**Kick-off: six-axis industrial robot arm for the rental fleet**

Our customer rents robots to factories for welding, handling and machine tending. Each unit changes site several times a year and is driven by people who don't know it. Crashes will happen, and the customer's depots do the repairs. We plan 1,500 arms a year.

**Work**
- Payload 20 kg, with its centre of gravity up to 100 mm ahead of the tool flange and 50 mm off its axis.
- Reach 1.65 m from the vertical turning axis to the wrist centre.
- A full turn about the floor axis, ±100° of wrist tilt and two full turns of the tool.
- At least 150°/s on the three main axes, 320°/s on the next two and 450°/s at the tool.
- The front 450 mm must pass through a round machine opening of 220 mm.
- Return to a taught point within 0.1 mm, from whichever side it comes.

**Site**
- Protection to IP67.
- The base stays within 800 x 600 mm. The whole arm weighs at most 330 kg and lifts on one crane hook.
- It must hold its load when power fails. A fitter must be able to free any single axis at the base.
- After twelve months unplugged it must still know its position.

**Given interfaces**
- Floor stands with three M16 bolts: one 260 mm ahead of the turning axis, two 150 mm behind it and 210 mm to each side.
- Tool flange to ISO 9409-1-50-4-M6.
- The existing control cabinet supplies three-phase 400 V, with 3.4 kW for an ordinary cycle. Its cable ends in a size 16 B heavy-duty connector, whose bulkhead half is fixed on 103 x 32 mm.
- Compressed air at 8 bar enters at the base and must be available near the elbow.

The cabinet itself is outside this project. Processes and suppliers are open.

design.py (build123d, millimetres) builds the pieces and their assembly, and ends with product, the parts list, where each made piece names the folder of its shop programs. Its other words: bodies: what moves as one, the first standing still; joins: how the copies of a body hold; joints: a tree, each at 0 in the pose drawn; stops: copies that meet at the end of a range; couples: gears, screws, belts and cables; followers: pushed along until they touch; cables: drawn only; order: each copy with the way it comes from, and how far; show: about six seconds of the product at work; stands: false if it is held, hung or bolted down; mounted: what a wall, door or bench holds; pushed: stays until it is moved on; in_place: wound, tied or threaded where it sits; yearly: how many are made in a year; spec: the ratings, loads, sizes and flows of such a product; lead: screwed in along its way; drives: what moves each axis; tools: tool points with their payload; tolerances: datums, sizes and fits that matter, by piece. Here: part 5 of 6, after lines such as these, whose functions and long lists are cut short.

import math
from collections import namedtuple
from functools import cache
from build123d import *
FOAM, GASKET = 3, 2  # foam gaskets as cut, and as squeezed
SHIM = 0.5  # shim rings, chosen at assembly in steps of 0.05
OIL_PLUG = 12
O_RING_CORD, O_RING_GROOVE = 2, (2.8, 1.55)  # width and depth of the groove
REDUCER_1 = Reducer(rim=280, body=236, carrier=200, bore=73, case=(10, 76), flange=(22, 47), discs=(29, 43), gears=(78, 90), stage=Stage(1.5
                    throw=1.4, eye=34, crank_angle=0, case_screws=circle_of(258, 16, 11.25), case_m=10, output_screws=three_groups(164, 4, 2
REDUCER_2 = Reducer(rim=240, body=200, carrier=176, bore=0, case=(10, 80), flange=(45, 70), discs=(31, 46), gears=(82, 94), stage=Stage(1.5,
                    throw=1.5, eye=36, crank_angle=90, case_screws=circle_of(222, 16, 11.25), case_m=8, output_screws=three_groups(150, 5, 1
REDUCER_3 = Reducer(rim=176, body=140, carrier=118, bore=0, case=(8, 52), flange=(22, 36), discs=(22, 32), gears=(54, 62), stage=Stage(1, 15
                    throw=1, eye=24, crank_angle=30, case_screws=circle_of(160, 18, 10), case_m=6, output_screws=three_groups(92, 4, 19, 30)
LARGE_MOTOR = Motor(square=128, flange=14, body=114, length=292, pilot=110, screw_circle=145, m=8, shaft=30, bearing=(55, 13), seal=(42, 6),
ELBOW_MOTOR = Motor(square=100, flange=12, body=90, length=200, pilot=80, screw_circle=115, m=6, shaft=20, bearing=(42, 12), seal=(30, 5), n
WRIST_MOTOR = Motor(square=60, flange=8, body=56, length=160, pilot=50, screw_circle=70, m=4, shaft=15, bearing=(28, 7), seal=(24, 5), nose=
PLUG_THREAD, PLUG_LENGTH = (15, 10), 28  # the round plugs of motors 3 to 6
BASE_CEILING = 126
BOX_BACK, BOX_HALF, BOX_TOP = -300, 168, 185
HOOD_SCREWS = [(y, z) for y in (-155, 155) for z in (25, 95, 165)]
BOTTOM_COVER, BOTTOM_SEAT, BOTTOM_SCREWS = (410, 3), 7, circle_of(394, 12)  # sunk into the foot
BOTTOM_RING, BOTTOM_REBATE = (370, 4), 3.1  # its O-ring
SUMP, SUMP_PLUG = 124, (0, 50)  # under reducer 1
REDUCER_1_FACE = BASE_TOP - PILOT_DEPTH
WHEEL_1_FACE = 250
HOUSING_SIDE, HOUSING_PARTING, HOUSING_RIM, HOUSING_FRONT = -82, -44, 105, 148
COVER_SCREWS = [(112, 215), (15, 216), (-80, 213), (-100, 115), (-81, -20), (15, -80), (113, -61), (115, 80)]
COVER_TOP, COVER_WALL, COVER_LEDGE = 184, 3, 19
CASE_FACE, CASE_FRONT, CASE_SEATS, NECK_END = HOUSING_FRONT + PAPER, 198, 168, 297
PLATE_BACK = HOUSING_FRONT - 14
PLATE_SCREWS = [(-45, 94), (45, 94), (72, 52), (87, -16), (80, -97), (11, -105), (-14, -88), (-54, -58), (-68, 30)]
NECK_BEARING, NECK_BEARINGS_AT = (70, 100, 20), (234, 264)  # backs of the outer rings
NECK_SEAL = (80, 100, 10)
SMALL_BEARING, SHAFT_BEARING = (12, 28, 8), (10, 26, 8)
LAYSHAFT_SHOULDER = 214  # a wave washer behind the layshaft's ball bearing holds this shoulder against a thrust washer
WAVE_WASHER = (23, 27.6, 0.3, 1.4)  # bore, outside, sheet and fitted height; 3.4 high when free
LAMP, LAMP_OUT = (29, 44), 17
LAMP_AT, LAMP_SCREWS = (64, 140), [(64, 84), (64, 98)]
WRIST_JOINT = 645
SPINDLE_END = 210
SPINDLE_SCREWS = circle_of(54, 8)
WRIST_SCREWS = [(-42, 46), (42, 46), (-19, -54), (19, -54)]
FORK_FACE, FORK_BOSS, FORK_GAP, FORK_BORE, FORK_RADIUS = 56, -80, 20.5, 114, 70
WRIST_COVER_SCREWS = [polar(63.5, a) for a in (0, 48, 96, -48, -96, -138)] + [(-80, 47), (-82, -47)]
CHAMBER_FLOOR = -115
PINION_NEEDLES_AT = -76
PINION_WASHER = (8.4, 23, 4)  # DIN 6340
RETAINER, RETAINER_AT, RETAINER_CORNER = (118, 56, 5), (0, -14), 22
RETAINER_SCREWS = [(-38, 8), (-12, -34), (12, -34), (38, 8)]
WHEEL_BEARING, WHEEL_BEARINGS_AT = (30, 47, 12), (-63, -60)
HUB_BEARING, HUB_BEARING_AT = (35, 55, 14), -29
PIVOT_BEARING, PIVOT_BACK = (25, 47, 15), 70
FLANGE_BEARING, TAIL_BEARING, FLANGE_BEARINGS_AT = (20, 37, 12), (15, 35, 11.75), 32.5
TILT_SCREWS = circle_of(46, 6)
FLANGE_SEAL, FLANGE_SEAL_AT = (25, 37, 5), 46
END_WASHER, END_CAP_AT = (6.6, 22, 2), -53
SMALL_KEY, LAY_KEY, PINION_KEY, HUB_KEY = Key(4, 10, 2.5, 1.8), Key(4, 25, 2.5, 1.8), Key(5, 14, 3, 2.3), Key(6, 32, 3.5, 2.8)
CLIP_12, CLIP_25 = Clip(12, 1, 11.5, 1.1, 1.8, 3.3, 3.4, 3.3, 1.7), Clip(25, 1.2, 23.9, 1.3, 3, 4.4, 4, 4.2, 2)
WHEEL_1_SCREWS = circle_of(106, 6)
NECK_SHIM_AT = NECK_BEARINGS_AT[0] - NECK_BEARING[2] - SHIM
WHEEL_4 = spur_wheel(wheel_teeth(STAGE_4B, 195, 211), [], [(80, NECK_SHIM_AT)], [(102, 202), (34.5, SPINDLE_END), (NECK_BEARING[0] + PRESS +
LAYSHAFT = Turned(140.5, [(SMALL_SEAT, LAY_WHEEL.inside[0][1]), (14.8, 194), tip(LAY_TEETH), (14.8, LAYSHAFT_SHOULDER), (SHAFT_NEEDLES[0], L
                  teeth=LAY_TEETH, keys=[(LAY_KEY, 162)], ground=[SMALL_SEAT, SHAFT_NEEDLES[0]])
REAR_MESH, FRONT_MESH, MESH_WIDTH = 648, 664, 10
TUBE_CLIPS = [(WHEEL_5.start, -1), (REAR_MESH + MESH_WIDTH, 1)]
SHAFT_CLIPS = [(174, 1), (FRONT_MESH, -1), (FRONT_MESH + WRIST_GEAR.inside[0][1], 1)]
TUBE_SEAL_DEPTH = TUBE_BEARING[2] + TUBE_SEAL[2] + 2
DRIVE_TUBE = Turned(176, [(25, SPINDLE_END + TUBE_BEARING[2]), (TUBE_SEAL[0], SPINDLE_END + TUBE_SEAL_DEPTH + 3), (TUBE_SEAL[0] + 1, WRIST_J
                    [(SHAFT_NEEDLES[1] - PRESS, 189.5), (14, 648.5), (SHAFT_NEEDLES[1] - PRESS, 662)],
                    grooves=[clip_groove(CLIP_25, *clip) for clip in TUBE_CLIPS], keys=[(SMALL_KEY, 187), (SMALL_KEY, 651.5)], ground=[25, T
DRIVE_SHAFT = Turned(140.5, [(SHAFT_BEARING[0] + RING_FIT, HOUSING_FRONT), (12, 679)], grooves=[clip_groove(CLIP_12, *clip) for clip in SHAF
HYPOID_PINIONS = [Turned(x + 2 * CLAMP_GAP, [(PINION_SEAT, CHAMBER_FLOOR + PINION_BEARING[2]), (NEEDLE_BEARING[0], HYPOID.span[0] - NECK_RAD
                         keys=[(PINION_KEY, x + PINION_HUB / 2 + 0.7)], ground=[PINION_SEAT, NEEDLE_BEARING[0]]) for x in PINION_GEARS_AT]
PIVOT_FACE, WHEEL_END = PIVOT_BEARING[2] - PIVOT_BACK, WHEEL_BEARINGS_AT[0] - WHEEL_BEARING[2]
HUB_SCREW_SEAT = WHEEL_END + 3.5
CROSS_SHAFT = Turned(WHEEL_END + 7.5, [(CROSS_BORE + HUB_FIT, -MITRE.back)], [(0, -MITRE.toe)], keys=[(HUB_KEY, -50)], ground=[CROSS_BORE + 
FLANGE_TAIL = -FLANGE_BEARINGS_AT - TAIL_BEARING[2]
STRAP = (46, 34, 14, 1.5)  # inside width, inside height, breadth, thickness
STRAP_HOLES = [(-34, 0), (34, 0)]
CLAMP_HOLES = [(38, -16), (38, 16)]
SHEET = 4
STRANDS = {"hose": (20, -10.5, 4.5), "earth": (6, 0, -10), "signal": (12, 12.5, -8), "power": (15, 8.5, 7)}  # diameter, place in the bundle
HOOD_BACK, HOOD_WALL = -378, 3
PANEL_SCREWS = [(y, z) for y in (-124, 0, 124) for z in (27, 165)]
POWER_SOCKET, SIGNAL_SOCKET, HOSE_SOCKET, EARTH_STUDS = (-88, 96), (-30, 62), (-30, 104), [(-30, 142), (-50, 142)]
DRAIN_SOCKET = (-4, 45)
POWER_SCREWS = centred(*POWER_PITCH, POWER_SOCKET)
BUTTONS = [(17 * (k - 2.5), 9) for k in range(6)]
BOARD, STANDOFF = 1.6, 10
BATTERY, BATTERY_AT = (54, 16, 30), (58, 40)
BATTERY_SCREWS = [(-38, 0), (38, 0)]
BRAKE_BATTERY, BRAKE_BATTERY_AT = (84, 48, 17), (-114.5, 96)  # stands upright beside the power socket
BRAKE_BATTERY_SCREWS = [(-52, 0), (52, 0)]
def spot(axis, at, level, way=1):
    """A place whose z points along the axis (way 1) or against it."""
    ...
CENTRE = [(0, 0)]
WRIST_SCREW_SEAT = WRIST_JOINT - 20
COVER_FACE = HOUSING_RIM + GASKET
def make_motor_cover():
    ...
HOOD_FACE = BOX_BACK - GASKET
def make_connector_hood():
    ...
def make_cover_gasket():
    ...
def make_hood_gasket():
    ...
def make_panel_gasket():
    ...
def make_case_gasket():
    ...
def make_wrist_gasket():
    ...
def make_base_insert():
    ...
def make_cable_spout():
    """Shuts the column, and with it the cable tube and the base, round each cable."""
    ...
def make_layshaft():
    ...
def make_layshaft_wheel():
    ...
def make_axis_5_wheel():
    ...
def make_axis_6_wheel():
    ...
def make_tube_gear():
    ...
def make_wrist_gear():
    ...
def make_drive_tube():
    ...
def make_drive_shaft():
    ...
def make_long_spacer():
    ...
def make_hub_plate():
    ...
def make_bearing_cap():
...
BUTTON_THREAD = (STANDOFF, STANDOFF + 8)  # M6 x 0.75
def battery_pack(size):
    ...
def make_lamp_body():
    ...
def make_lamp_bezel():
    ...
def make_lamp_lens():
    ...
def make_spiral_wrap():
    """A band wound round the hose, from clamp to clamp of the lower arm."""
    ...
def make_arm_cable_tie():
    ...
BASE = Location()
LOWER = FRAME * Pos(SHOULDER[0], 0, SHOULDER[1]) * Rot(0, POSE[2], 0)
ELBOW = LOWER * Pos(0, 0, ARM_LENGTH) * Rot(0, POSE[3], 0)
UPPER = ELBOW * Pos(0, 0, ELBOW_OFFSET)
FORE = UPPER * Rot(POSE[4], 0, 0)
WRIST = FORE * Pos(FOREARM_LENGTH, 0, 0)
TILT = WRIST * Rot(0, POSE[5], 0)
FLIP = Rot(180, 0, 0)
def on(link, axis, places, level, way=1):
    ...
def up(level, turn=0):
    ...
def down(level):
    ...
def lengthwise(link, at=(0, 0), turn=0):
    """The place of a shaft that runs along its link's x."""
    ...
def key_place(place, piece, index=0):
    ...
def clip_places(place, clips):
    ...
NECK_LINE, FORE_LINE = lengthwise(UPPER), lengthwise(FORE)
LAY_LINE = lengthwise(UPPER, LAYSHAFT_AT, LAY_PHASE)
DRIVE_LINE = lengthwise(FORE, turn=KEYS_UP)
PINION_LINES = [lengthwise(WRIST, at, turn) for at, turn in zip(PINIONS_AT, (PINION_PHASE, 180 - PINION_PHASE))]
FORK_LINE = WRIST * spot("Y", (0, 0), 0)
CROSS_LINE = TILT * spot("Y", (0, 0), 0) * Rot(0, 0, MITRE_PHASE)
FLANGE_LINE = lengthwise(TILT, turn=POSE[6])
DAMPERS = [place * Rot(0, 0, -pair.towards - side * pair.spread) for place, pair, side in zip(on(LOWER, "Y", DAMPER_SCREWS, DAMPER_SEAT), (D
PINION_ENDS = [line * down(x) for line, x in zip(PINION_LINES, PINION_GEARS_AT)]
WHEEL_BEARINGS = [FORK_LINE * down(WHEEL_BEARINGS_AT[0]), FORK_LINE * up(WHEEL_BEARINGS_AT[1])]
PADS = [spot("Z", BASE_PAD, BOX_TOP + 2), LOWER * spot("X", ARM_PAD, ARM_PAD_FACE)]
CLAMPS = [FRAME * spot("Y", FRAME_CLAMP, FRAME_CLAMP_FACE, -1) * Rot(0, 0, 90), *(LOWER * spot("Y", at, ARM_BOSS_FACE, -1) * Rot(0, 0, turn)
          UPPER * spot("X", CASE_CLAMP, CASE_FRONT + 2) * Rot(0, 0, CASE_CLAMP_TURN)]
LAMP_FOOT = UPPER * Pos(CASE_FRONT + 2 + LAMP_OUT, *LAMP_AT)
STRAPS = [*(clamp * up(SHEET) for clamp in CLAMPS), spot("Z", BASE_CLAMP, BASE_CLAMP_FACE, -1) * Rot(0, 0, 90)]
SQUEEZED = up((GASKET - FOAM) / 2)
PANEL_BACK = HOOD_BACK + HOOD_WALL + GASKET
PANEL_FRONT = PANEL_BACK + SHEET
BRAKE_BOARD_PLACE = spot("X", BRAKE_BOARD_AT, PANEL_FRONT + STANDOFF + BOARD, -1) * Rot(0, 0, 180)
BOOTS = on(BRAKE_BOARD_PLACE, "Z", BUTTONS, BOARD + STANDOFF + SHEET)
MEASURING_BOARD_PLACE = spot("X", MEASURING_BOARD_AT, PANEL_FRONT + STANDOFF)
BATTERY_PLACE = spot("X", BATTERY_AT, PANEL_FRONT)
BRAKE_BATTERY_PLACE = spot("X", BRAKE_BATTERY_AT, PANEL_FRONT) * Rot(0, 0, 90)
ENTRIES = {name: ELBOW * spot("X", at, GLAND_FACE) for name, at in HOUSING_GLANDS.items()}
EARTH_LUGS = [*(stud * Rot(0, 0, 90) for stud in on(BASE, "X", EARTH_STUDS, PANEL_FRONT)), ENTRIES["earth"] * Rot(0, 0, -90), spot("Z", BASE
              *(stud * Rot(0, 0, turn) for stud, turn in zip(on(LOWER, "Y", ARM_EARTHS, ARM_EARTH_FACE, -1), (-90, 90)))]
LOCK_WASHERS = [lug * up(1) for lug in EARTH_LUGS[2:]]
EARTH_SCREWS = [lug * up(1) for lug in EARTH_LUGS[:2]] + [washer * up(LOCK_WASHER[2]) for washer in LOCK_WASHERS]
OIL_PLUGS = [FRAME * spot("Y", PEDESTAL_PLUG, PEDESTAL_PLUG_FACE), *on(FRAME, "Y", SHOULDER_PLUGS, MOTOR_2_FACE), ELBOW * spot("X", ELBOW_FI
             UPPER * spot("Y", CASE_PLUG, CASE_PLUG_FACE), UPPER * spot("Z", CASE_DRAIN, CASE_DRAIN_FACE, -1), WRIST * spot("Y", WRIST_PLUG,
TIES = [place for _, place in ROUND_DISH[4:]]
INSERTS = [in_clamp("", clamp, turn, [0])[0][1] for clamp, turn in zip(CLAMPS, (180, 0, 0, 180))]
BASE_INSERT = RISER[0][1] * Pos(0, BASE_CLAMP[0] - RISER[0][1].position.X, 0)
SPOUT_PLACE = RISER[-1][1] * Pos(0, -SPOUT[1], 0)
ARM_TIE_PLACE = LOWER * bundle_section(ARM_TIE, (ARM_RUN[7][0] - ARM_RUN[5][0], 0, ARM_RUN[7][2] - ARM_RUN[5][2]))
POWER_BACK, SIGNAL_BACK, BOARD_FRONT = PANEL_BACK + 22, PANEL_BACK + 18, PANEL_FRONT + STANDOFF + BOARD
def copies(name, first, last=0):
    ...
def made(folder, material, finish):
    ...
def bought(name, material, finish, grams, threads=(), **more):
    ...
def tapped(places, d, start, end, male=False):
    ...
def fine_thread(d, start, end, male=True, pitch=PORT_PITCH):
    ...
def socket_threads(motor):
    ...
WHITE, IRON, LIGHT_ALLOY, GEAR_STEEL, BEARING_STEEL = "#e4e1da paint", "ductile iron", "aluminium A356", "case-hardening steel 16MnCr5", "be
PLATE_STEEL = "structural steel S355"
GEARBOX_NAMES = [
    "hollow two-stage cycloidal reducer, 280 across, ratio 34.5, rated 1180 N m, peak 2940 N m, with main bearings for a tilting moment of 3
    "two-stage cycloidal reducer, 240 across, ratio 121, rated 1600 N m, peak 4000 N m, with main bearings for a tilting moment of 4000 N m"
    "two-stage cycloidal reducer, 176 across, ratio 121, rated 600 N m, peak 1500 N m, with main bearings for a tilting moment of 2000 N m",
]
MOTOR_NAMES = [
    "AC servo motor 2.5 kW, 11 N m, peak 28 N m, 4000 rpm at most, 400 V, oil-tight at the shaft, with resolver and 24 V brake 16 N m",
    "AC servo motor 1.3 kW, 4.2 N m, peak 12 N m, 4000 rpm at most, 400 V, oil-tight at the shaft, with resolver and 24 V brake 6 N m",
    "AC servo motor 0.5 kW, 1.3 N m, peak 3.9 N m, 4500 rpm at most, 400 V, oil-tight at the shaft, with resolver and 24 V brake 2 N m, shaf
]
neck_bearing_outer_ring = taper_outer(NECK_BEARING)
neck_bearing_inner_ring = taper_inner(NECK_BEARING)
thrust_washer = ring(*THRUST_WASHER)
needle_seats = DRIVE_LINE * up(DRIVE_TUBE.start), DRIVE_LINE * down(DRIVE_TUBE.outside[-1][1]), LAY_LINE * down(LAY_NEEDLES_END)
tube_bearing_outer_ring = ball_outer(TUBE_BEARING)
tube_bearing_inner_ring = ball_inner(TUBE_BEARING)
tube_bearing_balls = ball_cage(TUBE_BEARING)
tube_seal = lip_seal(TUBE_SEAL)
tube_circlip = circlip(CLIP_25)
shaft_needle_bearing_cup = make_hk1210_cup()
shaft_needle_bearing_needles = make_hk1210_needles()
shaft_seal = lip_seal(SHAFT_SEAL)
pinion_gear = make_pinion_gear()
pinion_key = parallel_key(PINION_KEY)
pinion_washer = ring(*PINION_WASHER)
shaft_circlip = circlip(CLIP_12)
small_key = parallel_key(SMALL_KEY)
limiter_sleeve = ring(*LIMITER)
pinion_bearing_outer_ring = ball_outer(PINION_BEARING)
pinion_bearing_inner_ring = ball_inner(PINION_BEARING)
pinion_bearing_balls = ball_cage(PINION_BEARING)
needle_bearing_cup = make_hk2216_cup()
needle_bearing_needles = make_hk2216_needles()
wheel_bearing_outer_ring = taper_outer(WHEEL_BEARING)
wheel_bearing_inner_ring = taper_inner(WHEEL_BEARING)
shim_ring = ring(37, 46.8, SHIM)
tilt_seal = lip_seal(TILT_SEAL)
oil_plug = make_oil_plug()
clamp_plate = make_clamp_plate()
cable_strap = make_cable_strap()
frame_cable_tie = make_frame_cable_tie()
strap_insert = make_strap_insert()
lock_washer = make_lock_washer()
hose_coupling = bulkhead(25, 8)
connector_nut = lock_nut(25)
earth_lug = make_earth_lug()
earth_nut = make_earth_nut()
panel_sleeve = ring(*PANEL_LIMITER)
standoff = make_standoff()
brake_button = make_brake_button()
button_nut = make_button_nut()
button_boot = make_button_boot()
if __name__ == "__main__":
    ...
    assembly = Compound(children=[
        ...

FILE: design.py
        NECK_LINE * up(HOUSING_FRONT) * make_case_gasket(),  # Case gasket-1
        FORE_LINE * up(NECK_SHIM_AT) * ring(70.2, 90, SHIM),  # Neck shim-1
        UPPER * make_motor_plate(),  # Motor plate-1
        *[place * cap_screw(6, 25) for place in on(UPPER, "X", PLATE_SCREWS, PLATE_BACK, -1)],  # Motor plate screw
        *[place * neck_bearing_outer_ring for place in (NECK_LINE * down(NECK_BEARINGS_AT[0]), NECK_LINE * up(NECK_BEARINGS_AT[1]))],  # Neck bearing outer ring
        *[place * neck_bearing_inner_ring for place in (NECK_LINE * down(NECK_BEARINGS_AT[0]), NECK_LINE * up(NECK_BEARINGS_AT[1]))],  # Neck bearing inner ring
        NECK_LINE * down(NECK_END - 1) * lip_seal(NECK_SEAL),  # Neck seal-1
        FORE_LINE * make_axis_4_wheel(),  # Axis 4 wheel-1
        *[place * cap_screw(6, 20) for place in on(FORE, "X", SPINDLE_SCREWS, WHEEL_4.inside[0][1], -1)],  # Axis 4 wheel screw
        LAY_LINE * make_layshaft(),  # Layshaft-1
        LAY_LINE * make_layshaft_wheel(),  # Layshaft wheel-1
        key_place(LAY_LINE, LAYSHAFT) * parallel_key(LAY_KEY),  # Layshaft key-1
        LAY_LINE * up(PLATE_BEARING_AT - WAVE_WASHER[3]) * make_wave_washer(),  # Wave washer-1
        LAY_LINE * up(PLATE_BEARING_AT) * ball_outer(SMALL_BEARING),  # Small bearing outer ring-1
        LAY_LINE * up(PLATE_BEARING_AT) * ball_inner(SMALL_BEARING),  # Small bearing inner ring-1
        LAY_LINE * up(PLATE_BEARING_AT) * ball_cage(SMALL_BEARING),  # Small bearing balls-1
        NECK_LINE * up(PLATE_BEARING_AT) * ball_outer(SHAFT_BEARING),  # Shaft bearing outer ring-1
        NECK_LINE * up(PLATE_BEARING_AT) * ball_inner(SHAFT_BEARING),  # Shaft bearing inner ring-1
        NECK_LINE * up(PLATE_BEARING_AT) * ball_cage(SHAFT_BEARING),  # Shaft bearing balls-1
        DRIVE_LINE * make_drive_tube(),  # Drive tube-1
        DRIVE_LINE * make_axis_5_wheel(),  # Axis 5 wheel-1
        DRIVE_LINE * make_tube_gear(),  # Tube gear-1
        *[place * tube_bearing_outer_ring for place in (FORE_LINE * up(SPINDLE_END), FORE_LINE * down(WRIST_JOINT))],  # Tube bearing outer ring
        *[place * tube_bearing_inner_ring for place in (FORE_LINE * up(SPINDLE_END), FORE_LINE * down(WRIST_JOINT))],  # Tube bearing inner ring
        *[place * tube_bearing_balls for place in (FORE_LINE * up(SPINDLE_END), FORE_LINE * down(WRIST_JOINT))],  # Tube bearing balls
        *[place * tube_seal for place in (FORE_LINE * down(SPINDLE_END + TUBE_SEAL_DEPTH), FORE_LINE * up(WRIST_JOINT - TUBE_SEAL_DEPTH))],  # Tube seal
        *[place * tube_circlip for place in clip_places(DRIVE_LINE, TUBE_CLIPS)],  # Tube circlip
        DRIVE_LINE * make_drive_shaft(),  # Drive shaft-1
        DRIVE_LINE * make_axis_6_wheel(),  # Axis 6 wheel-1
        *[place * shaft_needle_bearing_cup for place in needle_seats],  # Shaft needle bearing cup
        *[place * shaft_needle_bearing_needles for place in needle_seats],  # Shaft needle bearing needles
        *[place * shaft_seal for place in (DRIVE_LINE * down(DRIVE_TUBE.inside[0][1]), DRIVE_LINE * up(DRIVE_TUBE.inside[1][1]))],  # Shaft seal
        *[place * thrust_washer for place in (DRIVE_LINE * up(SHAFT_CLIPS[0][0] + CLIP_12.thick), LAY_LINE * up(LAYSHAFT_SHOULDER))],  # Thrust washer
        DRIVE_LINE * up(FRONT_MESH) * make_wrist_gear(),  # Wrist gear-1
        *[place * shaft_circlip for place in clip_places(DRIVE_LINE, SHAFT_CLIPS)],  # Shaft circlip
        *[place * small_key for place in (key_place(DRIVE_LINE, piece, k) for piece in (DRIVE_TUBE, DRIVE_SHAFT) for k in (0, 1))],  # Small key
        ELBOW * make_motor_cover(),  # Motor cover-1
        ELBOW * spot("Y", (0, 0), COVER_FACE, -1) * SQUEEZED * make_cover_gasket(),  # Cover gasket-1
        *[place * limiter_sleeve for place in on(ELBOW, "Y", COVER_SCREWS, HOUSING_RIM) + on(BASE, "X", HOOD_SCREWS, BOX_BACK, -1) + PADS + DAMPERS],  # Limiter sleeve
        *[place * button_screw(6, 16) for place in on(ELBOW, "Y", COVER_SCREWS, COVER_FACE + COVER_WALL)],  # Cover screw
        FORE_LINE * up(WRIST_JOINT) * make_wrist_gasket(),  # Wrist gasket-1
        *[place * cap_screw(8, 35) for place in on(FORE, "X", WRIST_SCREWS, WRIST_SCREW_SEAT, -1)],  # Wrist screw
        PINION_LINES[0] * make_hypoid_pinion_5(),  # Hypoid pinion 5-1
        PINION_LINES[1] * make_hypoid_pinion_6(),  # Hypoid pinion 6-1
        PINION_LINES[0] * make_long_spacer(),  # Long spacer-1
        *[place * pinion_gear for place in (end * FLIP for end in PINION_ENDS)],  # Pinion gear
        *[place * pinion_key for place in map(key_place, PINION_LINES, HYPOID_PINIONS)],  # Pinion key
        *[place * pinion_washer for place in PINION_ENDS],  # Pinion washer
        *[place * button_screw(8, 16) for place in (end * up(PINION_WASHER[2]) for end in PINION_ENDS)],  # Pinion screw, thread lock
        *[place * pinion_bearing_outer_ring for place in (line * up(CHAMBER_FLOOR) for line in PINION_LINES)],  # Pinion bearing outer ring
        *[place * pinion_bearing_inner_ring for place in (line * up(CHAMBER_FLOOR) for line in PINION_LINES)],  # Pinion bearing inner ring
        *[place * pinion_bearing_balls for place in (line * up(CHAMBER_FLOOR) for line in PINION_LINES)],  # Pinion bearing balls
        *[place * needle_bearing_cup for place in (line * up(PINION_NEEDLES_AT) for line in PINION_LINES)],  # Needle bearing cup
        *[place * needle_bearing_needles for place in (line * up(PINION_NEEDLES_AT) for line in PINION_LINES)],  # Needle bearing needles
        lengthwise(WRIST) * up(CHAMBER_FLOOR - RETAINER[2]) * make_bearing_retainer(),  # Bearing retainer-1
        *[place * button_screw(5, 16) for place in on(WRIST, "X", RETAINER_SCREWS, CHAMBER_FLOOR - RETAINER[2], -1)],  # Retainer screw
        TILT * spot("Y", (0, 0), 0, -1) * make_hypoid_wheel_5(),  # Hypoid wheel 5-1
        *[place * cap_screw(6, 16) for place in on(TILT, "Y", TILT_SCREWS, TILT_SCREW_SEAT)],  # Hypoid wheel screw
        CROSS_LINE * make_hypoid_wheel_6(),  # Hypoid wheel 6-1
        CROSS_LINE * make_cross_shaft(),  # Cross shaft-1
        key_place(CROSS_LINE, CROSS_SHAFT) * parallel_key(HUB_KEY),  # Hub key-1
        *[place * wheel_bearing_outer_ring for place in WHEEL_BEARINGS],  # Wheel bearing outer ring
        *[place * wheel_bearing_inner_ring for place in WHEEL_BEARINGS],  # Wheel bearing inner ring
        CROSS_LINE * up(WHEEL_END) * ring(20.1, 27.9, SHIM),  # Hub plate shim-1
        CROSS_LINE * make_hub_plate(),  # Hub plate-1
        CROSS_LINE * down(HUB_SCREW_SEAT) * cap_screw(6, 16),  # Hub plate screw, thread lock-1
        FORK_LINE * down(HUB_BEARING_AT) * taper_outer(HUB_BEARING),  # Hub bearing outer ring-1
        FORK_LINE * down(HUB_BEARING_AT) * taper_inner(HUB_BEARING),  # Hub bearing inner ring-1
        FORK_LINE * up(HUB_BEARING_AT) * ring(45.1, 54.8, SHIM),  # Hub bearing shim-1
        FORK_LINE * down(PIVOT_BACK) * taper_outer(PIVOT_BEARING),  # Pivot bearing outer ring-1
        FORK_LINE * down(PIVOT_BACK) * taper_inner(PIVOT_BEARING),  # Pivot bearing inner ring-1
        *[place * shim_ring for place in (FORK_LINE * down(WHEEL_BEARINGS_AT[1]), FORK_LINE * up(PIVOT_BACK))],  # Shim ring
        *[place * tilt_seal for place in (FORK_LINE * down(-FORK_GAP), FORK_LINE * up(FORK_GAP))],  # Tilt seal
        FLANGE_LINE * make_mitre_gear(),  # Mitre gear-1
        FLANGE_LINE * up(FLANGE_BEARINGS_AT) * taper_outer(FLANGE_BEARING),  # Flange bearing outer ring-1
        FLANGE_LINE * up(FLANGE_BEARINGS_AT) * taper_inner(FLANGE_BEARING),  # Flange bearing inner ring-1
        FLANGE_LINE * down(FLANGE_BEARINGS_AT) * ring(26.1, 36.8, SHIM),  # Flange shim-1
        FLANGE_LINE * down(-FLANGE_BEARINGS_AT) * taper_outer(TAIL_BEARING),  # Tail bearing outer ring-1
        FLANGE_LINE * down(-FLANGE_BEARINGS_AT) * taper_inner(TAIL_BEARING),  # Tail bearing inner ring-1
        FLANGE_LINE * up(-FLANGE_BEARINGS_AT) * ring(25.1, 34.8, SHIM),  # Tail shim-1
        FLANGE_LINE * down(FLANGE_SEAL_AT + FLANGE_SEAL[2]) * lip_seal(FLANGE_SEAL),  # Flange seal-1
        FLANGE_LINE * down(FLANGE_TAIL) * ring(*END_WASHER),  # End washer-1
        FLANGE_LINE * down(FLANGE_TAIL - END_WASHER[2]) * button_screw(6, 12),  # End screw, thread lock-1
        FLANGE_LINE * up(END_CAP_AT) * make_end_cap(),  # End cap-1
        FORK_LINE * up(FORK_BOSS) * make_bearing_cap(),  # Bearing cap-1
        FORK_LINE * up(FORK_FACE - O_RING_GROOVE[1] / 2) * o_ring(FORK_BORE),  # Wrist cover O-ring-1
        *[place * cap_screw(5, 12) for place in on(WRIST, "Y", WRIST_COVER_SCREWS, FORK_FACE + 4)],  # Wrist cover screw
        *[place * oil_plug for place in OIL_PLUGS],  # Oil plug
        spot("Z", SUMP_PLUG, BASE_CEILING, -1) * make_drain_fitting(),  # Drain fitting-1
        spot("X", DRAIN_SOCKET, PANEL_BACK, -1) * bulkhead(12, 6),  # Drain coupling-1
        spot("X", DRAIN_SOCKET, PANEL_FRONT) * lock_nut(12),  # Drain nut-1
        down(BOTTOM_SEAT) * make_bottom_cover(),  # Bottom cover-1
        up(BOTTOM_SEAT + BOTTOM_REBATE / 2) * o_ring(*BOTTOM_RING),  # Bottom O-ring-1
        *[place * button_screw(6, 10) for place in on(BASE, "Z", BOTTOM_SCREWS, BOTTOM_SEAT - BOTTOM_COVER[1], -1)],  # Bottom cover screw
        SPOUT_PLACE * make_cable_spout(),  # Cable spout-1
        SPOUT_PLACE * make_spout_clip(),  # Spout clip-1
        BASE_INSERT * make_base_insert(),  # Base insert-1
        *[place * strap_insert for place in INSERTS],  # Strap insert
        *[place * clamp_plate for place in CLAMPS],  # Clamp plate
        *[place * button_screw(6, 12) for place in (hole for clamp in CLAMPS for hole in on(clamp, "Z", CLAMP_HOLES, SHEET))],  # Clamp plate screw, thread lock
        *[place * cable_strap for place in STRAPS],  # Cable strap
        *[place * button_screw(4, 6) for place in (hole for strap in STRAPS for hole in on(strap, "Z", STRAP_HOLES, STRAP[3]))],  # Cable strap screw
        LOWER * make_spiral_wrap(),  # Spiral wrap-1
        *[place * frame_cable_tie for place in TIES],  # Frame cable tie
        ARM_TIE_PLACE * make_arm_cable_tie(),  # Arm cable tie-1
        UPPER * spot("X", (LAMP_AT[0], 0), CASE_FRONT + 2) * Rot(0, 0, 90) * make_lamp_bracket(),  # Lamp bracket-1
        *[place * button_screw(6, 12) for place in on(UPPER, "X", LAMP_SCREWS, CASE_FRONT + 2 + LAMP_BRACKET.thick)],  # Lamp bracket screw
        LAMP_FOOT * make_lamp_body(),  # Lamp body-1
        LAMP_FOOT * up(LAMP[1]) * make_lamp_bezel(),  # Lamp bezel-1
        LAMP_FOOT * up(LAMP[1] + 6) * make_lamp_lens(),  # Lamp lens-1
        LAMP_FOOT * down(-LAMP_BRACKET.thick) * lock_nut(12),  # Lamp nut-1
        ENTRIES["power"] * bulkhead(25, STRANDS["power"][0]),  # Power gland-1
        ENTRIES["signal"] * bulkhead(25, STRANDS["signal"][0]),  # Signal gland-1
        ENTRIES["lamp"] * bulkhead(12, 5),  # Lamp gland-1
        spot("X", SIGNAL_SOCKET, PANEL_BACK, -1) * bulkhead(25),  # Signal connector-1
        *[place * hose_coupling for place in (spot("X", HOSE_SOCKET, PANEL_BACK, -1), ENTRIES["hose"])],  # Hose coupling
        *[place * connector_nut for place in on(BASE, "X", [SIGNAL_SOCKET, HOSE_SOCKET], PANEL_FRONT)],  # Connector nut
        ENTRIES["outlet"] * bulkhead(12, 5),  # Air outlet-1
        *[place * earth_lug for place in EARTH_LUGS],  # Earth lug
        *[place * lock_washer for place in LOCK_WASHERS],  # Earth lock washer
        *[place * button_screw(6, 12) for place in EARTH_SCREWS],  # Earth screw
        *[place * earth_nut for place in on(BASE, "X", EARTH_STUDS, PANEL_BACK, -1)],  # Earth nut
        BASE * make_connector_hood(),  # Connector hood-1
        spot("X", (0, 0), HOOD_FACE) * SQUEEZED * make_hood_gasket(),  # Hood gasket-1
        *[place * button_screw(6, 16) for place in on(BASE, "X", HOOD_SCREWS, HOOD_FACE - HOOD_WALL, -1)],  # Hood screw
        spot("X", (0, 0), PANEL_BACK - GASKET) * SQUEEZED * make_panel_gasket(),  # Panel gasket-1
        *[place * panel_sleeve for place in on(BASE, "X", PANEL_SCREWS, HOOD_BACK)],  # Panel sleeve
        spot("X", (0, 0), PANEL_BACK) * make_connector_panel(),  # Connector panel-1
        *[place * button_screw(4, 10) for place in on(BASE, "X", PANEL_SCREWS, HOOD_BACK, -1) + on(BASE, "X", POWER_SCREWS, PANEL_BACK - 5, -1)],  # Panel screw
        spot("X", POWER_SOCKET, PANEL_BACK, -1) * make_power_socket(),  # Power socket-1
        *[place * standoff for place in on(BASE, "X", PANEL_THREADS[3], PANEL_FRONT)],  # Standoff
        BRAKE_BOARD_PLACE * make_brake_release_board(),  # Brake release board-1
        MEASURING_BOARD_PLACE * make_measurement_board(),  # Measurement board-1
        *[place * brake_button for place in on(BRAKE_BOARD_PLACE, "Z", BUTTONS, BOARD)],  # Brake button
        *[place * button_nut for place in BOOTS],  # Button nut
        *[place * button_boot for place in BOOTS],  # Button boot
        *[place * cap_screw(3, 6) for place in on(BASE, "X", PANEL_THREADS[3], BOARD_FRONT)],  # Board screw
        BATTERY_PLACE * battery_pack(BATTERY),  # Backup battery-1
        BATTERY_PLACE * make_battery_strap(),  # Battery strap-1
        BRAKE_BATTERY_PLACE * battery_pack(BRAKE_BATTERY),  # Brake battery-1
        BRAKE_BATTERY_PLACE * make_brake_battery_strap(),  # Brake battery strap-1
        *[place * button_screw(4, 6) for place in on(BATTERY_PLACE, "Z", BATTERY_SCREWS, BATTERY_STRAP.thick) + on(BRAKE_BATTERY_PLACE, "Z", BRAKE_BATTERY_SCREWS, BRAKE_BATTERY_STRAP.thick)],  # Battery strap screw
    ])

product = {
    "name": "Six-axis industrial robot arm, 20 kg, 1.65 m",
    "yearly": 1500,
    # "card" is oil-proof aramid gasket paper and "foam" is closed-cell nitrile sponge
    # Each part of a bought unit is listed with its main material only
    "pieces": {
        "Base": made("base", IRON, WHITE),
        "Frame": made("frame", IRON, WHITE),
        "Lower arm": made("lower_arm", IRON, WHITE),
        "Arm housing": made("arm_housing", LIGHT_ALLOY, WHITE),
        "Gear case": made("gear_case", LIGHT_ALLOY, WHITE),
        "Forearm": made("forearm", IRON, WHITE),
        "Wrist housing": made("wrist_housing", LIGHT_ALLOY, WHITE),
        "Wrist cover": made("wrist_cover", LIGHT_ALLOY, WHITE),
        "Tilt housing": made("tilt_housing", IRON, WHITE),
        "Tool flange": made("tool_flange", "alloy steel 42CrMo4", "ground steel"),
        "Reducer 1 case": bought(GEARBOX_NAMES[0], BEARING_STEEL, WHITE, 9600),
        "Reducer 1 carrier": bought(GEARBOX_NAMES[0], BEARING_STEEL, WHITE, 9400, tapped(output_holes(REDUCER_1), REDUCER_1.output_m, 0, disc_room(REDUCER_1)[0] - 3)),
        "Reducer 1 crank": bought(GEARBOX_NAMES[0], BEARING_STEEL, "ground steel", 420),
        "Reducer 1 disc": bought(GEARBOX_NAMES[0], BEARING_STEEL, "ground steel", 2100),
        "Reducer 1 O-ring": bought(GEARBOX_NAMES[0], "rubber NBR", "black rubber", 2),
        "Reducer 1 case screw": {"bought": "ISO4762 M10x40", "finish": WHITE},
        "Reducer 1 output screw": {"bought": "ISO4762 M12x40", "finish": WHITE},
        "Reducer 2 case": bought(GEARBOX_NAMES[1], BEARING_STEEL, WHITE, 6500),
        "Reducer 2 carrier": bought(GEARBOX_NAMES[1], BEARING_STEEL, WHITE, 9300, tapped(output_holes(REDUCER_2), REDUCER_2.output_m, 0, disc_room(REDUCER_2)[0] - 3)),
        "Reducer 2 crank": bought(GEARBOX_NAMES[1], BEARING_STEEL, "ground steel", 620),
        "Reducer 2 disc": bought(GEARBOX_NAMES[1], BEARING_STEEL, "ground steel", 1900),
        "Reducer 2 O-ring": bought(GEARBOX_NAMES[1], "rubber NBR", "black rubber", 2),
        "Reducer 2 case screw": {"bought": "ISO4762 M8x40", "finish": WHITE},
        "Reducer 2 output screw": {"bought": "ISO4762 M10x45", "finish": WHITE},
        "Reducer 3 case": bought(GEARBOX_NAMES[2], BEARING_STEEL, WHITE, 2300),
        "Reducer 3 carrier": bought(GEARBOX_NAMES[2], BEARING_STEEL, WHITE, 2800, tapped(output_holes(REDUCER_3), REDUCER_3.output_m, 0, disc_room(REDUCER_3)[0] - 3)),
        "Reducer 3 crank": bought(GEARBOX_NAMES[2], BEARING_STEEL, "ground steel", 180),
        "Reducer 3 disc": bought(GEARBOX_NAMES[2], BEARING_STEEL, "ground steel", 560),
        "Reducer 3 O-ring": bought(GEARBOX_NAMES[2], "rubber NBR", "black rubber", 2),
        "Reducer 3 case screw": {"bought": "ISO4762 M6x25", "finish": WHITE},
        "Reducer 3 output screw": {"bought": "ISO4762 M8x35", "finish": WHITE},
        "Centre gear": bought(GEARBOX_NAMES[0], BEARING_STEEL, "ground steel", 1200, tapped(WHEEL_1_SCREWS, 6, WHEEL_1_FACE - REDUCER_1_FACE, WHEEL_1_FACE - REDUCER_1_FACE - 10)),
        "Axis 1 wheel": made("axis_1_wheel", GEAR_STEEL, "ground steel"),
        "Axis 1 wheel screw": {"bought": "ISO4762 M6x16"},
        "Centre bearing outer ring": bought("thin section bearing 80 x 100 x 10, radial, 15 kN", BEARING_STEEL, "ground steel", 75),
        "Centre bearing inner ring": bought("thin section bearing 80 x 100 x 10, radial, 15 kN", BEARING_STEEL, "ground steel", 48),

        "Centre bearing balls": bought("thin section bearing 80 x 100 x 10, radial, 15 kN", BEARING_STEEL, "bright steel", 27),
        "Centre seal": bought("rotary shaft seal 70 x 90 x 10, type A, nbr", "rubber NBR", "black rubber", 45),
        "Cable tube": made("cable_tube", "steel C45", "bright steel"),
        "Cable bush": bought("ribbed tube-end bush for a bore of 62, nylon", "PA6", "black plastic", 7),
        "Sump O-ring": bought("O-ring 120 x 2, nbr", "rubber NBR", "black rubber", 1.5),
        "Stop pin": made("stop_pin", "alloy steel 42CrMo4", "blackened steel"),
        "Stop pin screw": {"bought": "ISO4762 M10x50"},
        "Large motor housing": bought(MOTOR_NAMES[0], "aluminium 6063-T6", WHITE, 3300, socket_threads(LARGE_MOTOR)),
        "Large motor stator": bought(MOTOR_NAMES[0], "electrical steel M400-50A", "copper", 5200),
        "Large motor rotor": bought(MOTOR_NAMES[0], "steel C45", "ground steel", 3300),
        "Large motor brake": bought(MOTOR_NAMES[0], "steel C45", "blackened steel", 1200),
        "Large motor resolver": bought(MOTOR_NAMES[0], "electrical steel M400-50A", "zinc steel", 150),
        "Large motor O-ring": bought(MOTOR_NAMES[0], "rubber NBR", "black rubber", 1),
        "Large motor seal": bought(MOTOR_NAMES[0], "rubber FKM", "black rubber", 9),
        "Large motor bearing outer ring": bought(MOTOR_NAMES[0], BEARING_STEEL, "ground steel", 58),
        "Large motor bearing inner ring": bought(MOTOR_NAMES[0], BEARING_STEEL, "ground steel", 37),
        "Large motor bearing balls": bought(MOTOR_NAMES[0], BEARING_STEEL, "bright steel", 21),
        "Large motor screw": {"bought": "ISO4762 M8x25", "finish": WHITE},
        "Elbow motor housing": bought(MOTOR_NAMES[1], "aluminium 6063-T6", WHITE, 1500, socket_threads(ELBOW_MOTOR)),
        "Elbow motor stator": bought(MOTOR_NAMES[1], "electrical steel M400-50A", "copper", 2200),
        "Elbow motor rotor": bought(MOTOR_NAMES[1], "steel C45", "ground steel", 1300),
        "Elbow motor brake": bought(MOTOR_NAMES[1], "steel C45", "blackened steel", 500),
        "Elbow motor resolver": bought(MOTOR_NAMES[1], "electrical steel M400-50A", "zinc steel", 100),
        "Elbow motor O-ring": bought(MOTOR_NAMES[1], "rubber NBR", "black rubber", 1),
        "Elbow motor seal": bought(MOTOR_NAMES[1], "rubber FKM", "black rubber", 5),
        "Elbow motor bearing outer ring": bought(MOTOR_NAMES[1], BEARING_STEEL, "ground steel", 34),
        "Elbow motor bearing inner ring": bought(MOTOR_NAMES[1], BEARING_STEEL, "ground steel", 22),
        "Elbow motor bearing balls": bought(MOTOR_NAMES[1], BEARING_STEEL, "bright steel", 12),
        "Elbow motor screw": {"bought": "ISO4762 M6x25"},
        "Wrist motor housing": bought(MOTOR_NAMES[2], "aluminium 6063-T6", WHITE, 480, socket_threads(WRIST_MOTOR)),
        "Wrist motor stator": bought(MOTOR_NAMES[2], "electrical steel M400-50A", "copper", 650),
        "Wrist motor rotor": bought(MOTOR_NAMES[2], "steel C45", "ground steel", 350),
        "Wrist motor long rotor": bought(MOTOR_NAMES[2], "steel C45", "ground steel", 390),
        "Wrist motor brake": bought(MOTOR_NAMES[2], "steel C45", "blackened steel", 170),
        "Wrist motor resolver": bought(MOTOR_NAMES[2], "electrical steel M400-50A", "zinc steel", 50),
        "Wrist motor O-ring": bought(MOTOR_NAMES[2], "rubber NBR", "black rubber", 1),
        "Wrist motor seal": bought(MOTOR_NAMES[2], "rubber FKM", "black rubber", 3),
        "Wrist motor bearing outer ring": bought(MOTOR_NAMES[2], BEARING_STEEL, "ground steel", 8),
        "Wrist motor bearing inner ring": bought(MOTOR_NAMES[2], BEARING_STEEL, "ground steel", 5),
        "Wrist motor bearing balls": bought(MOTOR_NAMES[2], BEARING_STEEL, "bright steel", 3),
        "Wrist motor screw": {"bought": "ISO4762 M4x16"},
        "Large motor plug": bought("keyed motor plug with gasket and two glands, 4 poles 630 V 20 A and 10 poles 63 V 5 A, IP67", "aluminium A380", WHITE, 70),
        "Motor plug screw": {"bought": "ISO7380 M4x10", "finish": WHITE},
        "Motor power plug": bought("keyed circular plug M15, 4 poles 630 V 14 A and 5 poles 63 V 3.6 A", "brass C360", "nickel", 28, fine_thread(PLUG_THREAD[0], 2, PLUG_THREAD[1], False, 1)),
        "Motor signal plug": bought("keyed circular plug M15, 12 poles 63 V 3.6 A", "brass C360", "nickel", 26, fine_thread(PLUG_THREAD[0], 2, PLUG_THREAD[1], False, 1)),
        "Motor 1 pinion": made("motor_1_pinion", GEAR_STEEL, "ground steel"),
        "Motor 2 pinion": made("motor_2_pinion", GEAR_STEEL, "ground steel"),
        "Motor 3 pinion": made("motor_3_pinion", GEAR_STEEL, "ground steel"),
        "Motor 4 pinion": made("motor_4_pinion", GEAR_STEEL, "ground steel"),
        "Motor 5 pinion": made("motor_5_pinion", GEAR_STEEL, "ground steel"),
        "Motor 6 pinion": made("motor_6_pinion", GEAR_STEEL, "ground steel"),
        "Damper": made("damper", "rubber NBR", "#c9c9c4 plastic"),
        "Elbow damper": made("elbow_damper", "rubber NBR", "#c9c9c4 plastic"),
        "Damper screw": {"bought": "ISO7380 M6x12", "finish": "zinc steel"},
        "Pad": made("pad", "rubber NBR", "black rubber"),
        "Pad screw": {"bought": "ISO7380 M6x12", "finish": "zinc steel"},
        "Gear case screw": {"bought": "ISO4762 M8x35", "finish": "zinc steel"},
        "Dowel": {"bought": "ISO2338 6x16"},
        "Case gasket": made("case_gasket", "card", "#c9c9c4 plastic"),
        "Neck shim": bought("shim ring DIN 988 70 x 90 x 0.5, chosen at assembly", "spring steel", "bright steel", 9.8),
        "Motor plate": made("motor_plate", "aluminium 6061-T6", "aluminium"),
        "Motor plate screw": {"bought": "ISO4762 M6x25"},
        "Neck bearing outer ring": bought("taper roller bearing 32914, 70 x 100 x 20, 70 kN", BEARING_STEEL, "ground steel", 202),
        "Neck bearing inner ring": bought("taper roller bearing 32914, 70 x 100 x 20, 70 kN", BEARING_STEEL, "ground steel", 278),
        "Neck seal": bought("rotary shaft seal 80 x 100 x 10, type A, nbr", "rubber NBR", "black rubber", 50),
        "Axis 4 wheel": made("axis_4_wheel", GEAR_STEEL, "ground steel"),
        "Axis 4 wheel screw": {"bought": "ISO4762 M6x20"},
        "Layshaft": made("layshaft", GEAR_STEEL, "ground steel"),
        "Layshaft wheel": made("layshaft_wheel", GEAR_STEEL, "ground steel"),
        "Layshaft key": bought("parallel key DIN6885 A 4 x 4 x 25, steel C45", "steel C45", "bright steel", 3),
        "Wave washer": bought("wave spring washer for bearing 6001, 27.6 x 23 x 0.3, 40 N", "spring steel", "blackened steel", 0.43, flexible=True),
        "Small bearing outer ring": bought("deep groove ball bearing 6001, 12 x 28 x 8, 5.4 kN", BEARING_STEEL, "ground steel", 11),
        "Small bearing inner ring": bought("deep groove ball bearing 6001, 12 x 28 x 8, 5.4 kN", BEARING_STEEL, "ground steel", 7),
        "Small bearing balls": bought("deep groove ball bearing 6001, 12 x 28 x 8, 5.4 kN", BEARING_STEEL, "bright steel", 4),
        "Shaft bearing outer ring": bought("deep groove ball bearing 6000, 10 x 26 x 8, 4.7 kN", BEARING_STEEL, "ground steel", 10),
        "Shaft bearing inner ring": bought("deep groove ball bearing 6000, 10 x 26 x 8, 4.7 kN", BEARING_STEEL, "ground steel", 6),
        "Shaft bearing balls": bought("deep groove ball bearing 6000, 10 x 26 x 8, 4.7 kN", BEARING_STEEL, "bright steel", 3),
        "Drive tube": made("drive_tube", "alloy steel 42CrMo4", "bright steel"),
        "Axis 5 wheel": made("axis_5_wheel", GEAR_STEEL, "ground steel"),
        "Tube gear": made("tube_gear", GEAR_STEEL, "ground steel"),
        "Tube bearing outer ring": bought("deep groove ball bearing 61805, 25 x 37 x 7, 4.4 kN", BEARING_STEEL, "ground steel", 11),
        "Tube bearing inner ring": bought("deep groove ball bearing 61805, 25 x 37 x 7, 4.4 kN", BEARING_STEEL, "ground steel", 7),
        "Tube bearing balls": bought("deep groove ball bearing 61805, 25 x 37 x 7, 4.4 kN", BEARING_STEEL, "bright steel", 4),
        "Tube seal": bought("rotary shaft seal 28 x 35 x 5, type A, nbr", "rubber NBR", "black rubber", 4),
        "Tube circlip": bought("shaft circlip DIN 471 25 x 1.2, groove 23.9 x 1.3", "spring steel", "blackened steel", 2, flexible=True),
        "Drive shaft": made("drive_shaft", "hardened shaft steel", "ground steel"),
        "Axis 6 wheel": made("axis_6_wheel", GEAR_STEEL, "ground steel"),
        "Shaft needle bearing cup": bought("drawn cup needle bearing HK1210, 12 x 16 x 10", "case-hardened sheet steel", "bright steel", 2.53),
        "Shaft needle bearing needles": bought("drawn cup needle bearing HK1210, 12 x 16 x 10", BEARING_STEEL, "bright steel", 2.07),
        "Shaft seal": bought("rotary shaft seal 12 x 16 x 3, type A, nbr", "rubber NBR", "black rubber", 0.6),
        "Thrust washer": bought("thrust washer 12 x 24 x 0.8, bronze", "phosphor bronze", "bronze", 2.4),
        "Wrist gear": made("wrist_gear", GEAR_STEEL, "ground steel"),
        "Shaft circlip": bought("shaft circlip DIN 471 12 x 1, groove 11.5 x 1.1", "spring steel", "blackened steel", 0.5, flexible=True),
        "Small key": bought("parallel key DIN6885 A 4 x 4 x 10, steel C45", "steel C45", "bright steel", 1.1),
        "Motor cover": made("motor_cover", "PC-ABS V0", "#e4e1da plastic"),
        "Cover gasket": made("cover_gasket", "foam", "#c9c9c4 plastic"),
        "Limiter sleeve": bought("knurled compression limiter for M6, 6.4 x 8 x 5", "steel C45", "zinc steel", 0.7),
        "Cover screw": {"bought": "ISO7380 M6x16", "finish": "zinc steel"},
        "Wrist gasket": made("wrist_gasket", "card", "#c9c9c4 plastic"),
        "Wrist screw": {"bought": "ISO4762 M8x35", "finish": "zinc steel"},
        "Hypoid pinion 5": made("hypoid_pinion_5", GEAR_STEEL, "ground steel"),
        "Hypoid pinion 6": made("hypoid_pinion_6", GEAR_STEEL, "ground steel"),
        "Long spacer": made("long_spacer", "free-cutting steel 11SMnPb30", "bright steel"),
        "Pinion gear": made("pinion_gear", GEAR_STEEL, "ground steel"),
        "Pinion key": bought("parallel key DIN6885 A 5 x 5 x 14, steel C45", "steel C45", "bright steel", 2.5),
        "Pinion washer": bought("heavy washer DIN 6340 M8, 8.4 x 23 x 4", "steel C45", "blackened steel", 11),
        "Pinion screw, thread lock": {"bought": "ISO7380 M8x16"},
        "Pinion bearing outer ring": bought("double-row angular contact ball bearing 3203, 17 x 40 x 17.5, 14.6 kN", BEARING_STEEL, "ground steel", 48),
        "Pinion bearing inner ring": bought("double-row angular contact ball bearing 3203, 17 x 40 x 17.5, 14.6 kN", BEARING_STEEL, "ground steel", 31),
        "Pinion bearing balls": bought("double-row angular contact ball bearing 3203, 17 x 40 x 17.5, 14.6 kN", BEARING_STEEL, "bright steel", 17),
        "Needle bearing cup": bought("drawn cup needle bearing HK2216, 22 x 28 x 16", "case-hardened sheet steel", "bright steel", 11.55),
        "Needle bearing needles": bought("drawn cup needle bearing HK2216, 22 x 28 x 16", BEARING_STEEL, "bright steel", 9.45),
        "Bearing retainer": made("bearing_retainer", PLATE_STEEL, "bright steel"),
        "Retainer screw": {"bought": "ISO7380 M5x16"},
        "Hypoid wheel 5": made("hypoid_wheel_5", GEAR_STEEL, "ground steel"),
        "Hypoid wheel screw": {"bought": "ISO4762 M6x16"},
        "Hypoid wheel 6": made("hypoid_wheel_6", GEAR_STEEL, "ground steel"),
        "Cross shaft": made("cross_shaft", GEAR_STEEL, "ground steel"),
        "Mitre gear": made("mitre_gear", GEAR_STEEL, "bright steel"),
        "Hub key": bought("parallel key DIN6885 A 6 x 6 x 32, steel C45", "steel C45", "bright steel", 8.7),
        "Hub plate": made("hub_plate", "alloy steel 42CrMo4", "bright steel"),
        "Hub plate screw, thread lock": {"bought": "ISO4762 M6x16"},
        "Hub plate shim": bought("shim ring DIN 988 20 x 28 x 0.5, chosen at assembly", "spring steel", "bright steel", 1.2),
        "Wheel bearing outer ring": bought("taper roller bearing 32906, 30 x 47 x 12, 17.6 kN", BEARING_STEEL, "ground steel", 30),
        "Wheel bearing inner ring": bought("taper roller bearing 32906, 30 x 47 x 12, 17.6 kN", BEARING_STEEL, "ground steel", 42),
        "Hub bearing outer ring": bought("taper roller bearing 32907, 35 x 55 x 14, 27.4 kN", BEARING_STEEL, "ground steel", 51),
        "Hub bearing inner ring": bought("taper roller bearing 32907, 35 x 55 x 14, 27.4 kN", BEARING_STEEL, "ground steel", 70),
        "Hub bearing shim": bought("shim ring DIN 988 45 x 55 x 0.5, chosen at assembly", "spring steel", "bright steel", 3),
        "Pivot bearing outer ring": bought("taper roller bearing 32005, 25 x 47 x 15", BEARING_STEEL, "ground steel", 46),
        "Pivot bearing inner ring": bought("taper roller bearing 32005, 25 x 47 x 15", BEARING_STEEL, "ground steel", 64),
        "Shim ring": bought("shim ring DIN 988 37 x 47 x 0.5, chosen at assembly", "spring steel", "bright steel", 2.5),
        "Tilt seal": bought("rotary shaft seal 100 x 114 x 5, type A, nbr", "rubber NBR", "black rubber", 25),
        "Flange bearing outer ring": bought("taper roller bearing 32904, 20 x 37 x 12, 13 kN", BEARING_STEEL, "ground steel", 24),
        "Flange bearing inner ring": bought("taper roller bearing 32904, 20 x 37 x 12, 13 kN", BEARING_STEEL, "ground steel", 32),
        "Flange shim": bought("shim ring DIN 988 26 x 37 x 0.5, chosen at assembly", "spring steel", "bright steel", 2.1),
        "Tail bearing outer ring": bought("taper roller bearing 30202, 15 x 35 x 11.75, 15 kN", BEARING_STEEL, "ground steel", 22),
        "Tail bearing inner ring": bought("taper roller bearing 30202, 15 x 35 x 11.75, 15 kN", BEARING_STEEL, "ground steel", 31),
        "Tail shim": bought("shim ring DIN 988 25 x 35 x 0.5, chosen at assembly", "spring steel", "bright steel", 1.8),
        "Flange seal": bought("rotary shaft seal 25 x 37 x 5, type A, nbr", "rubber NBR", "black rubber", 6),
        "End washer": bought("large washer DIN 440 M6, 6.6 x 22 x 2", "steel C45", "zinc steel", 5.4),
        "End screw, thread lock": {"bought": "ISO7380 M6x12"},
        "End cap": bought("rubber-covered sealing end cap 35 x 7", "rubber NBR", "black rubber", 10),
        "Bearing cap": made("bearing_cap", "aluminium 6061-T6", WHITE),
        "Wrist cover O-ring": bought("O-ring 114 x 2, nbr", "rubber NBR", "black rubber", 1.4),
        "Wrist cover screw": {"bought": "ISO4762 M5x12", "finish": "zinc steel"},
        "Oil plug": bought("oil plug M12x1.5 x 8 with captive seal, hexagon socket 6", "mild steel S235", "zinc steel", 12, fine_thread(OIL_PLUG, 0, -8)),
        "Drain fitting": bought("straight fitting M12x1.5 with captive seal, for oil hose 8", "brass C360", "nickel", 22, fine_thread(OIL_PLUG, 0, -8)),
        "Drain coupling": bought("self-sealing bulkhead oil coupling M12 for hose 8", "brass C360", "nickel", 20, fine_thread(12, 0, -11)),
        "Drain nut": bought("lock nut M12x1.5, brass", "brass C360", "nickel", 5, fine_thread(12, 0, 5, False)),
        "Bottom cover": made("bottom_cover", PLATE_STEEL, "zinc steel"),
        "Bottom O-ring": bought("O-ring 370 x 4, nbr", "rubber NBR", "black rubber", 18),
        "Bottom cover screw": {"bought": "ISO7380 M6x10", "finish": "zinc steel"},
        "Cable spout": made("cable_spout", "rubber NBR", "#e4e1da plastic"),
        "Spout clip": bought("worm-drive hose clip DIN 3017, 80 to 100 x 9", "stainless steel 304", "bright steel", 24),
        "Base insert": made("base_insert", "rubber NBR", "black rubber"),
        "Strap insert": made("strap_insert", "rubber NBR", "black rubber"),
        "Clamp plate": made("clamp_plate", PLATE_STEEL, "zinc steel"),
        "Clamp plate screw, thread lock": {"bought": "ISO7380 M6x12", "finish": "zinc steel"},
        "Cable strap": made("cable_strap", "steel DC01", "zinc steel"),
        "Cable strap screw": {"bought": "ISO7380 M4x6", "finish": "zinc steel"},
        "Spiral wrap": bought("spiral hose wrap 20, polyethylene, cut to length", "HDPE", "black plastic", 22, flexible=True),
        "Frame cable tie": bought("push-mount harness tie 4.8 x 200, nylon, for a hole 6", "PA6", "white plastic", 1.3, flexible=True),
        "Arm cable tie": bought("stand-off harness tie 4.8 x 200, nylon, for a hole 6", "PA6", "white plastic", 1.3, flexible=True),
        "Lamp bracket": made("lamp_bracket", PLATE_STEEL, WHITE),
        "Lamp bracket screw": {"bought": "ISO7380 M6x12", "finish": "zinc steel"},
        "Lamp body": bought("LED signal lamp 24 V 1 W, yellow, M12x1.5 stem with keyed plug", "PC", "white plastic", 30, fine_thread(12, 0, -14)),
        "Lamp bezel": bought("LED signal lamp 24 V 1 W, yellow, M12x1.5 stem with keyed plug", "PC", "black plastic", 4),
        "Lamp lens": bought("LED signal lamp 24 V 1 W, yellow, M12x1.5 stem with keyed plug", "PC", "#e6cf1e plastic", 3),
        "Lamp nut": bought("lock nut M12x1.5", "PA6", "white plastic", 1, fine_thread(12, 0, 5, False)),
        "Power gland": bought("split cable gland M25x1.5 for a cable 15, IP67", "brass C360", "nickel", 70, fine_thread(25, 0, -11)),
        "Signal gland": bought("split cable gland M25x1.5 for a cable 12, IP67", "brass C360", "nickel", 70, fine_thread(25, 0, -11)),
        "Lamp gland": bought("cable gland M12x1.5 for a cable 5, IP67", "brass C360", "nickel", 15, fine_thread(12, 0, -11)),
        "Signal connector": bought("circular signal connector M25, 26 poles, 60 V 3 A, keyed, with its plug", "brass C360", "nickel", 80, fine_thread(25, 0, -11)),
        "Hose coupling": bought("bulkhead air coupling M25 for hose 20, 8 bar", "brass C360", "nickel", 90, fine_thread(25, 0, -11)),
        "Connector nut": bought("lock nut M25x1.5", "brass C360", "nickel", 10, fine_thread(25, 0, 5, False)),
        "Air outlet": bought("self-sealing bulkhead air coupling M12 for hose 8, 8 bar", "brass C360", "nickel", 20, fine_thread(12, 0, -11)),
        "Earth lug": bought("angled ring terminal M6, 10 mm2", "copper", "tin", 4),
        "Earth lock washer": bought("serrated lock washer DIN 6798 A 6.4", "spring steel", "zinc steel", 0.3),
        "Earth screw": {"bought": "ISO7380 M6x12", "finish": "zinc steel"},
        "Earth nut": {"bought": "ISO7040 M6", "finish": "zinc steel"},
        "Connector hood": made("connector_hood", "PC-ABS V0", "black plastic"),
        "Hood gasket": made("hood_gasket", "foam", "black rubber"),
        "Hood screw": {"bought": "ISO7380 M6x16"},
        "Panel gasket": made("panel_gasket", "foam", "black rubber"),
        "Panel sleeve": bought("knurled compression limiter for M4, 4.4 x 6 x 5", "steel C45", "zinc steel", 0.5),
        "Connector panel": made("connector_panel", PLATE_STEEL, "zinc steel"),
        "Panel screw": {"bought": "ISO7380 M4x10"},
        "Power socket": bought("heavy-duty bulkhead connector, size 16 B, 40 poles, 500 V 16 A", "aluminium A380", "grey paint", 260),
        "Standoff": bought("hexagon standoff M3 x 10, male and female", "brass C360", "nickel", 2, tapped(CENTRE, 3, 0, -SHEET - 1, True) + tapped(CENTRE, 3, STANDOFF, STANDOFF - 7)),
        "Brake release board": made("brake_release_board", "FR4", "green plastic"),
        "Measurement board": made("measurement_board", "FR4", "green plastic"),
        "Brake button": bought("miniature push button with board pins and M6x0.75 bush, momentary, 30 V 4 A", "brass C360", "nickel", 5, fine_thread(6, *BUTTON_THREAD, pitch=0.75)),
        "Button nut": bought("sealing boot for a push button, silicone on a brass nut M6x0.75", "brass C360", "nickel", 2, fine_thread(6, 0, 4, False, 0.75)),
        "Button boot": bought("sealing boot for a push button, silicone on a brass nut M6x0.75", "silicone", "black rubber", 0.2),
        "Board screw": {"bought": "ISO4762 M3x6"},
        "Backup battery": bought("lithium battery pack 7.2 V 2.4 Ah with protection and keyed plug", "PVC", "#2a4f9a plastic", 45),
        "Battery strap": made("battery_strap", "steel DC01", "zinc steel"),
        "Brake battery": bought("lithium battery pack 24 V 0.8 Ah, 1 A, not rechargeable, with protection and keyed plug", "PVC", "#2a4f9a plastic", 105),
        "Brake battery strap": made("brake_battery_strap", "steel DC01", "zinc steel"),
        "Battery strap screw": {"bought": "ISO7380 M4x6"},
    },
    "bodies": {
        "base": ["Base-1", "Reducer 1 carrier-1", *copies("Reducer 1 output screw", 12), "Cable tube-1", *copies("Cable bush", 2), "Sump O-ring-1", "Pad-1",
            "Pad screw-1", *copies("Limiter sleeve", 9, 15), "Cable strap-5", *copies("Cable strap screw", 9, 10), "Signal connector-1", "Base insert-1",
            "Drain fitting-1", "Drain coupling-1", "Drain nut-1", "Bottom cover-1", "Bottom O-ring-1", *copies("Bottom cover screw", 12), "Earth lock washer-2",
            "Hose coupling-1", *copies("Connector nut", 2), *copies("Earth lug", 2), "Earth lug-4", *copies("Earth screw", 2), "Earth screw-4",
            *copies("Earth nut", 2), "Connector hood-1", "Hood gasket-1", *copies("Hood screw", 6), "Panel gasket-1", *copies("Panel sleeve", 6),
            "Connector panel-1", *copies("Panel screw", 10), "Power socket-1", *copies("Standoff", 8), "Brake release board-1", "Measurement board-1",
            *copies("Brake button", 6), *copies("Button nut", 6), *copies("Button boot", 6), *copies("Board screw", 8), "Backup battery-1", "Battery strap-1",
            "Brake battery-1", "Brake battery strap-1", *copies("Battery strap screw", 4)],
        "frame": ["Frame-1", "Reducer 1 case-1", "Reducer 1 O-ring-1", *copies("Reducer 1 case screw", 16), "Reducer 2 case-1", "Reducer 2 O-ring-1",
            *copies("Reducer 2 case screw", 16), "Centre bearing outer ring-1", "Centre seal-1", "Stop pin screw-1", *copies("Large motor housing", 2),
            *copies("Large motor stator", 2), *copies("Large motor brake", 2), *copies("Large motor resolver", 2), *copies("Large motor O-ring", 2),
            *copies("Large motor seal", 2), *copies("Large motor bearing outer ring", 4), *copies("Large motor screw", 8), *copies("Oil plug", 5), "Clamp plate-1",
            *copies("Large motor plug", 2), *copies("Motor plug screw", 4), "Cable spout-1", "Spout clip-1", "Strap insert-1",
            *copies("Clamp plate screw, thread lock", 2), "Cable strap-1", *copies("Cable strap screw", 2), *copies("Frame cable tie", 2)],
        "lower arm": ["Lower arm-1", "Reducer 2 carrier-1", *copies("Reducer 2 output screw", 15), "Reducer 3 carrier-1", *copies("Reducer 3 output screw", 12),
            *copies("Damper", 2), *copies("Elbow damper", 2), *copies("Damper screw", 4), "Pad-2", "Pad screw-2", *copies("Limiter sleeve", 16, 20),
            *copies("Earth lug", 5, 6), *copies("Earth lock washer", 3, 4), *copies("Earth screw", 5, 6), *copies("Strap insert", 2, 3),
            *copies("Clamp plate", 2, 3), *copies("Clamp plate screw, thread lock", 3, 6), *copies("Cable strap", 2, 3), *copies("Cable strap screw", 3, 6),
            "Spiral wrap-1", "Arm cable tie-1"],
        "arm housing": ["Arm housing-1", "Gear case-1", "Reducer 3 case-1", "Reducer 3 O-ring-1", *copies("Reducer 3 case screw", 18), "Elbow motor housing-1",
            "Elbow motor stator-1", "Elbow motor brake-1", "Elbow motor resolver-1", "Elbow motor O-ring-1", "Elbow motor seal-1", *copies("Elbow motor bearing outer ring", 2),
            *copies("Elbow motor screw", 4), *copies("Wrist motor housing", 3), *copies("Wrist motor stator", 3), *copies("Wrist motor brake", 3),
            *copies("Wrist motor resolver", 3), *copies("Wrist motor O-ring", 3), *copies("Wrist motor seal", 3), *copies("Wrist motor bearing outer ring", 6), *copies("Wrist motor screw", 12),
            *copies("Gear case screw", 8), *copies("Dowel", 4), "Case gasket-1", "Motor plate-1", *copies("Motor plate screw", len(PLATE_SCREWS)),
            *copies("Neck bearing outer ring", 2), "Neck seal-1", "Small bearing outer ring-1", "Shaft needle bearing cup-3", "Thrust washer-2", "Shaft bearing outer ring-1", "Motor cover-1",
            "Cover gasket-1", *copies("Limiter sleeve", 8), *copies("Cover screw", 8), *copies("Oil plug", 6, 9), "Clamp plate-4",
            *copies("Clamp plate screw, thread lock", 7, 8), "Cable strap-4", *copies("Cable strap screw", 7, 8), "Lamp bracket-1",
            *copies("Lamp bracket screw", 2), "Lamp body-1", "Lamp bezel-1", "Lamp lens-1", "Lamp nut-1", "Power gland-1", "Signal gland-1", "Lamp gland-1",
            "Hose coupling-2", "Air outlet-1", "Earth lug-3", "Earth lock washer-1", "Earth screw-3", "Strap insert-4", "Wave washer-1",
            *copies("Motor power plug", 4), *copies("Motor signal plug", 4)],
        "forearm": ["Forearm-1", "Wrist housing-1", "Wrist cover-1", *copies("Dowel", 5, 6), "Neck shim-1", *copies("Neck bearing inner ring", 2), "Axis 4 wheel-1",
            *copies("Axis 4 wheel screw", 8), *copies("Tube bearing outer ring", 2), *copies("Tube seal", 2), "Wrist gasket-1", *copies("Wrist screw", 4),
            *copies("Pinion bearing outer ring", 2), *copies("Needle bearing cup", 2), "Bearing retainer-1", *copies("Retainer screw", 4),
            *copies("Wheel bearing outer ring", 2), "Pivot bearing outer ring-1", *copies("Shim ring", 2), *copies("Tilt seal", 2), "Bearing cap-1",
            "Wrist cover O-ring-1", *copies("Wrist cover screw", 8), *copies("Oil plug", 10, 11)],
        "tilt housing": ["Tilt housing-1", "Hypoid wheel 5-1", *copies("Hypoid wheel screw", 6), "Hub bearing outer ring-1", "Hub bearing shim-1", "Pivot bearing inner ring-1",
            "Flange bearing outer ring-1", "Flange shim-1", "Tail bearing outer ring-1", "Tail shim-1", "Flange seal-1", "End cap-1"],
        "tool flange": ["Tool flange-1", "Mitre gear-1", "Flange bearing inner ring-1", "Tail bearing inner ring-1", "End washer-1", "End screw, thread lock-1"],
        "crank 1.1": ["Reducer 1 crank-1"],
        "crank 1.2": ["Reducer 1 crank-2"],
        "crank 1.3": ["Reducer 1 crank-3"],
        "disc 1.1": ["Reducer 1 disc-1"],
        "disc 1.2": ["Reducer 1 disc-2"],
        "crank 2.1": ["Reducer 2 crank-1"],
        "crank 2.2": ["Reducer 2 crank-2"],
        "crank 2.3": ["Reducer 2 crank-3"],
        "disc 2.1": ["Reducer 2 disc-1"],
        "disc 2.2": ["Reducer 2 disc-2"],
        "crank 3.1": ["Reducer 3 crank-1"],
        "crank 3.2": ["Reducer 3 crank-2"],
        "crank 3.3": ["Reducer 3 crank-3"],
        "disc 3.1": ["Reducer 3 disc-1"],
        "disc 3.2": ["Reducer 3 disc-2"],
        "centre gear": ["Centre gear-1", "Axis 1 wheel-1", *copies("Axis 1 wheel screw", 6), "Centre bearing inner ring-1", "Centre bearing balls-1"],
        "stop pin": ["Stop pin-1"],
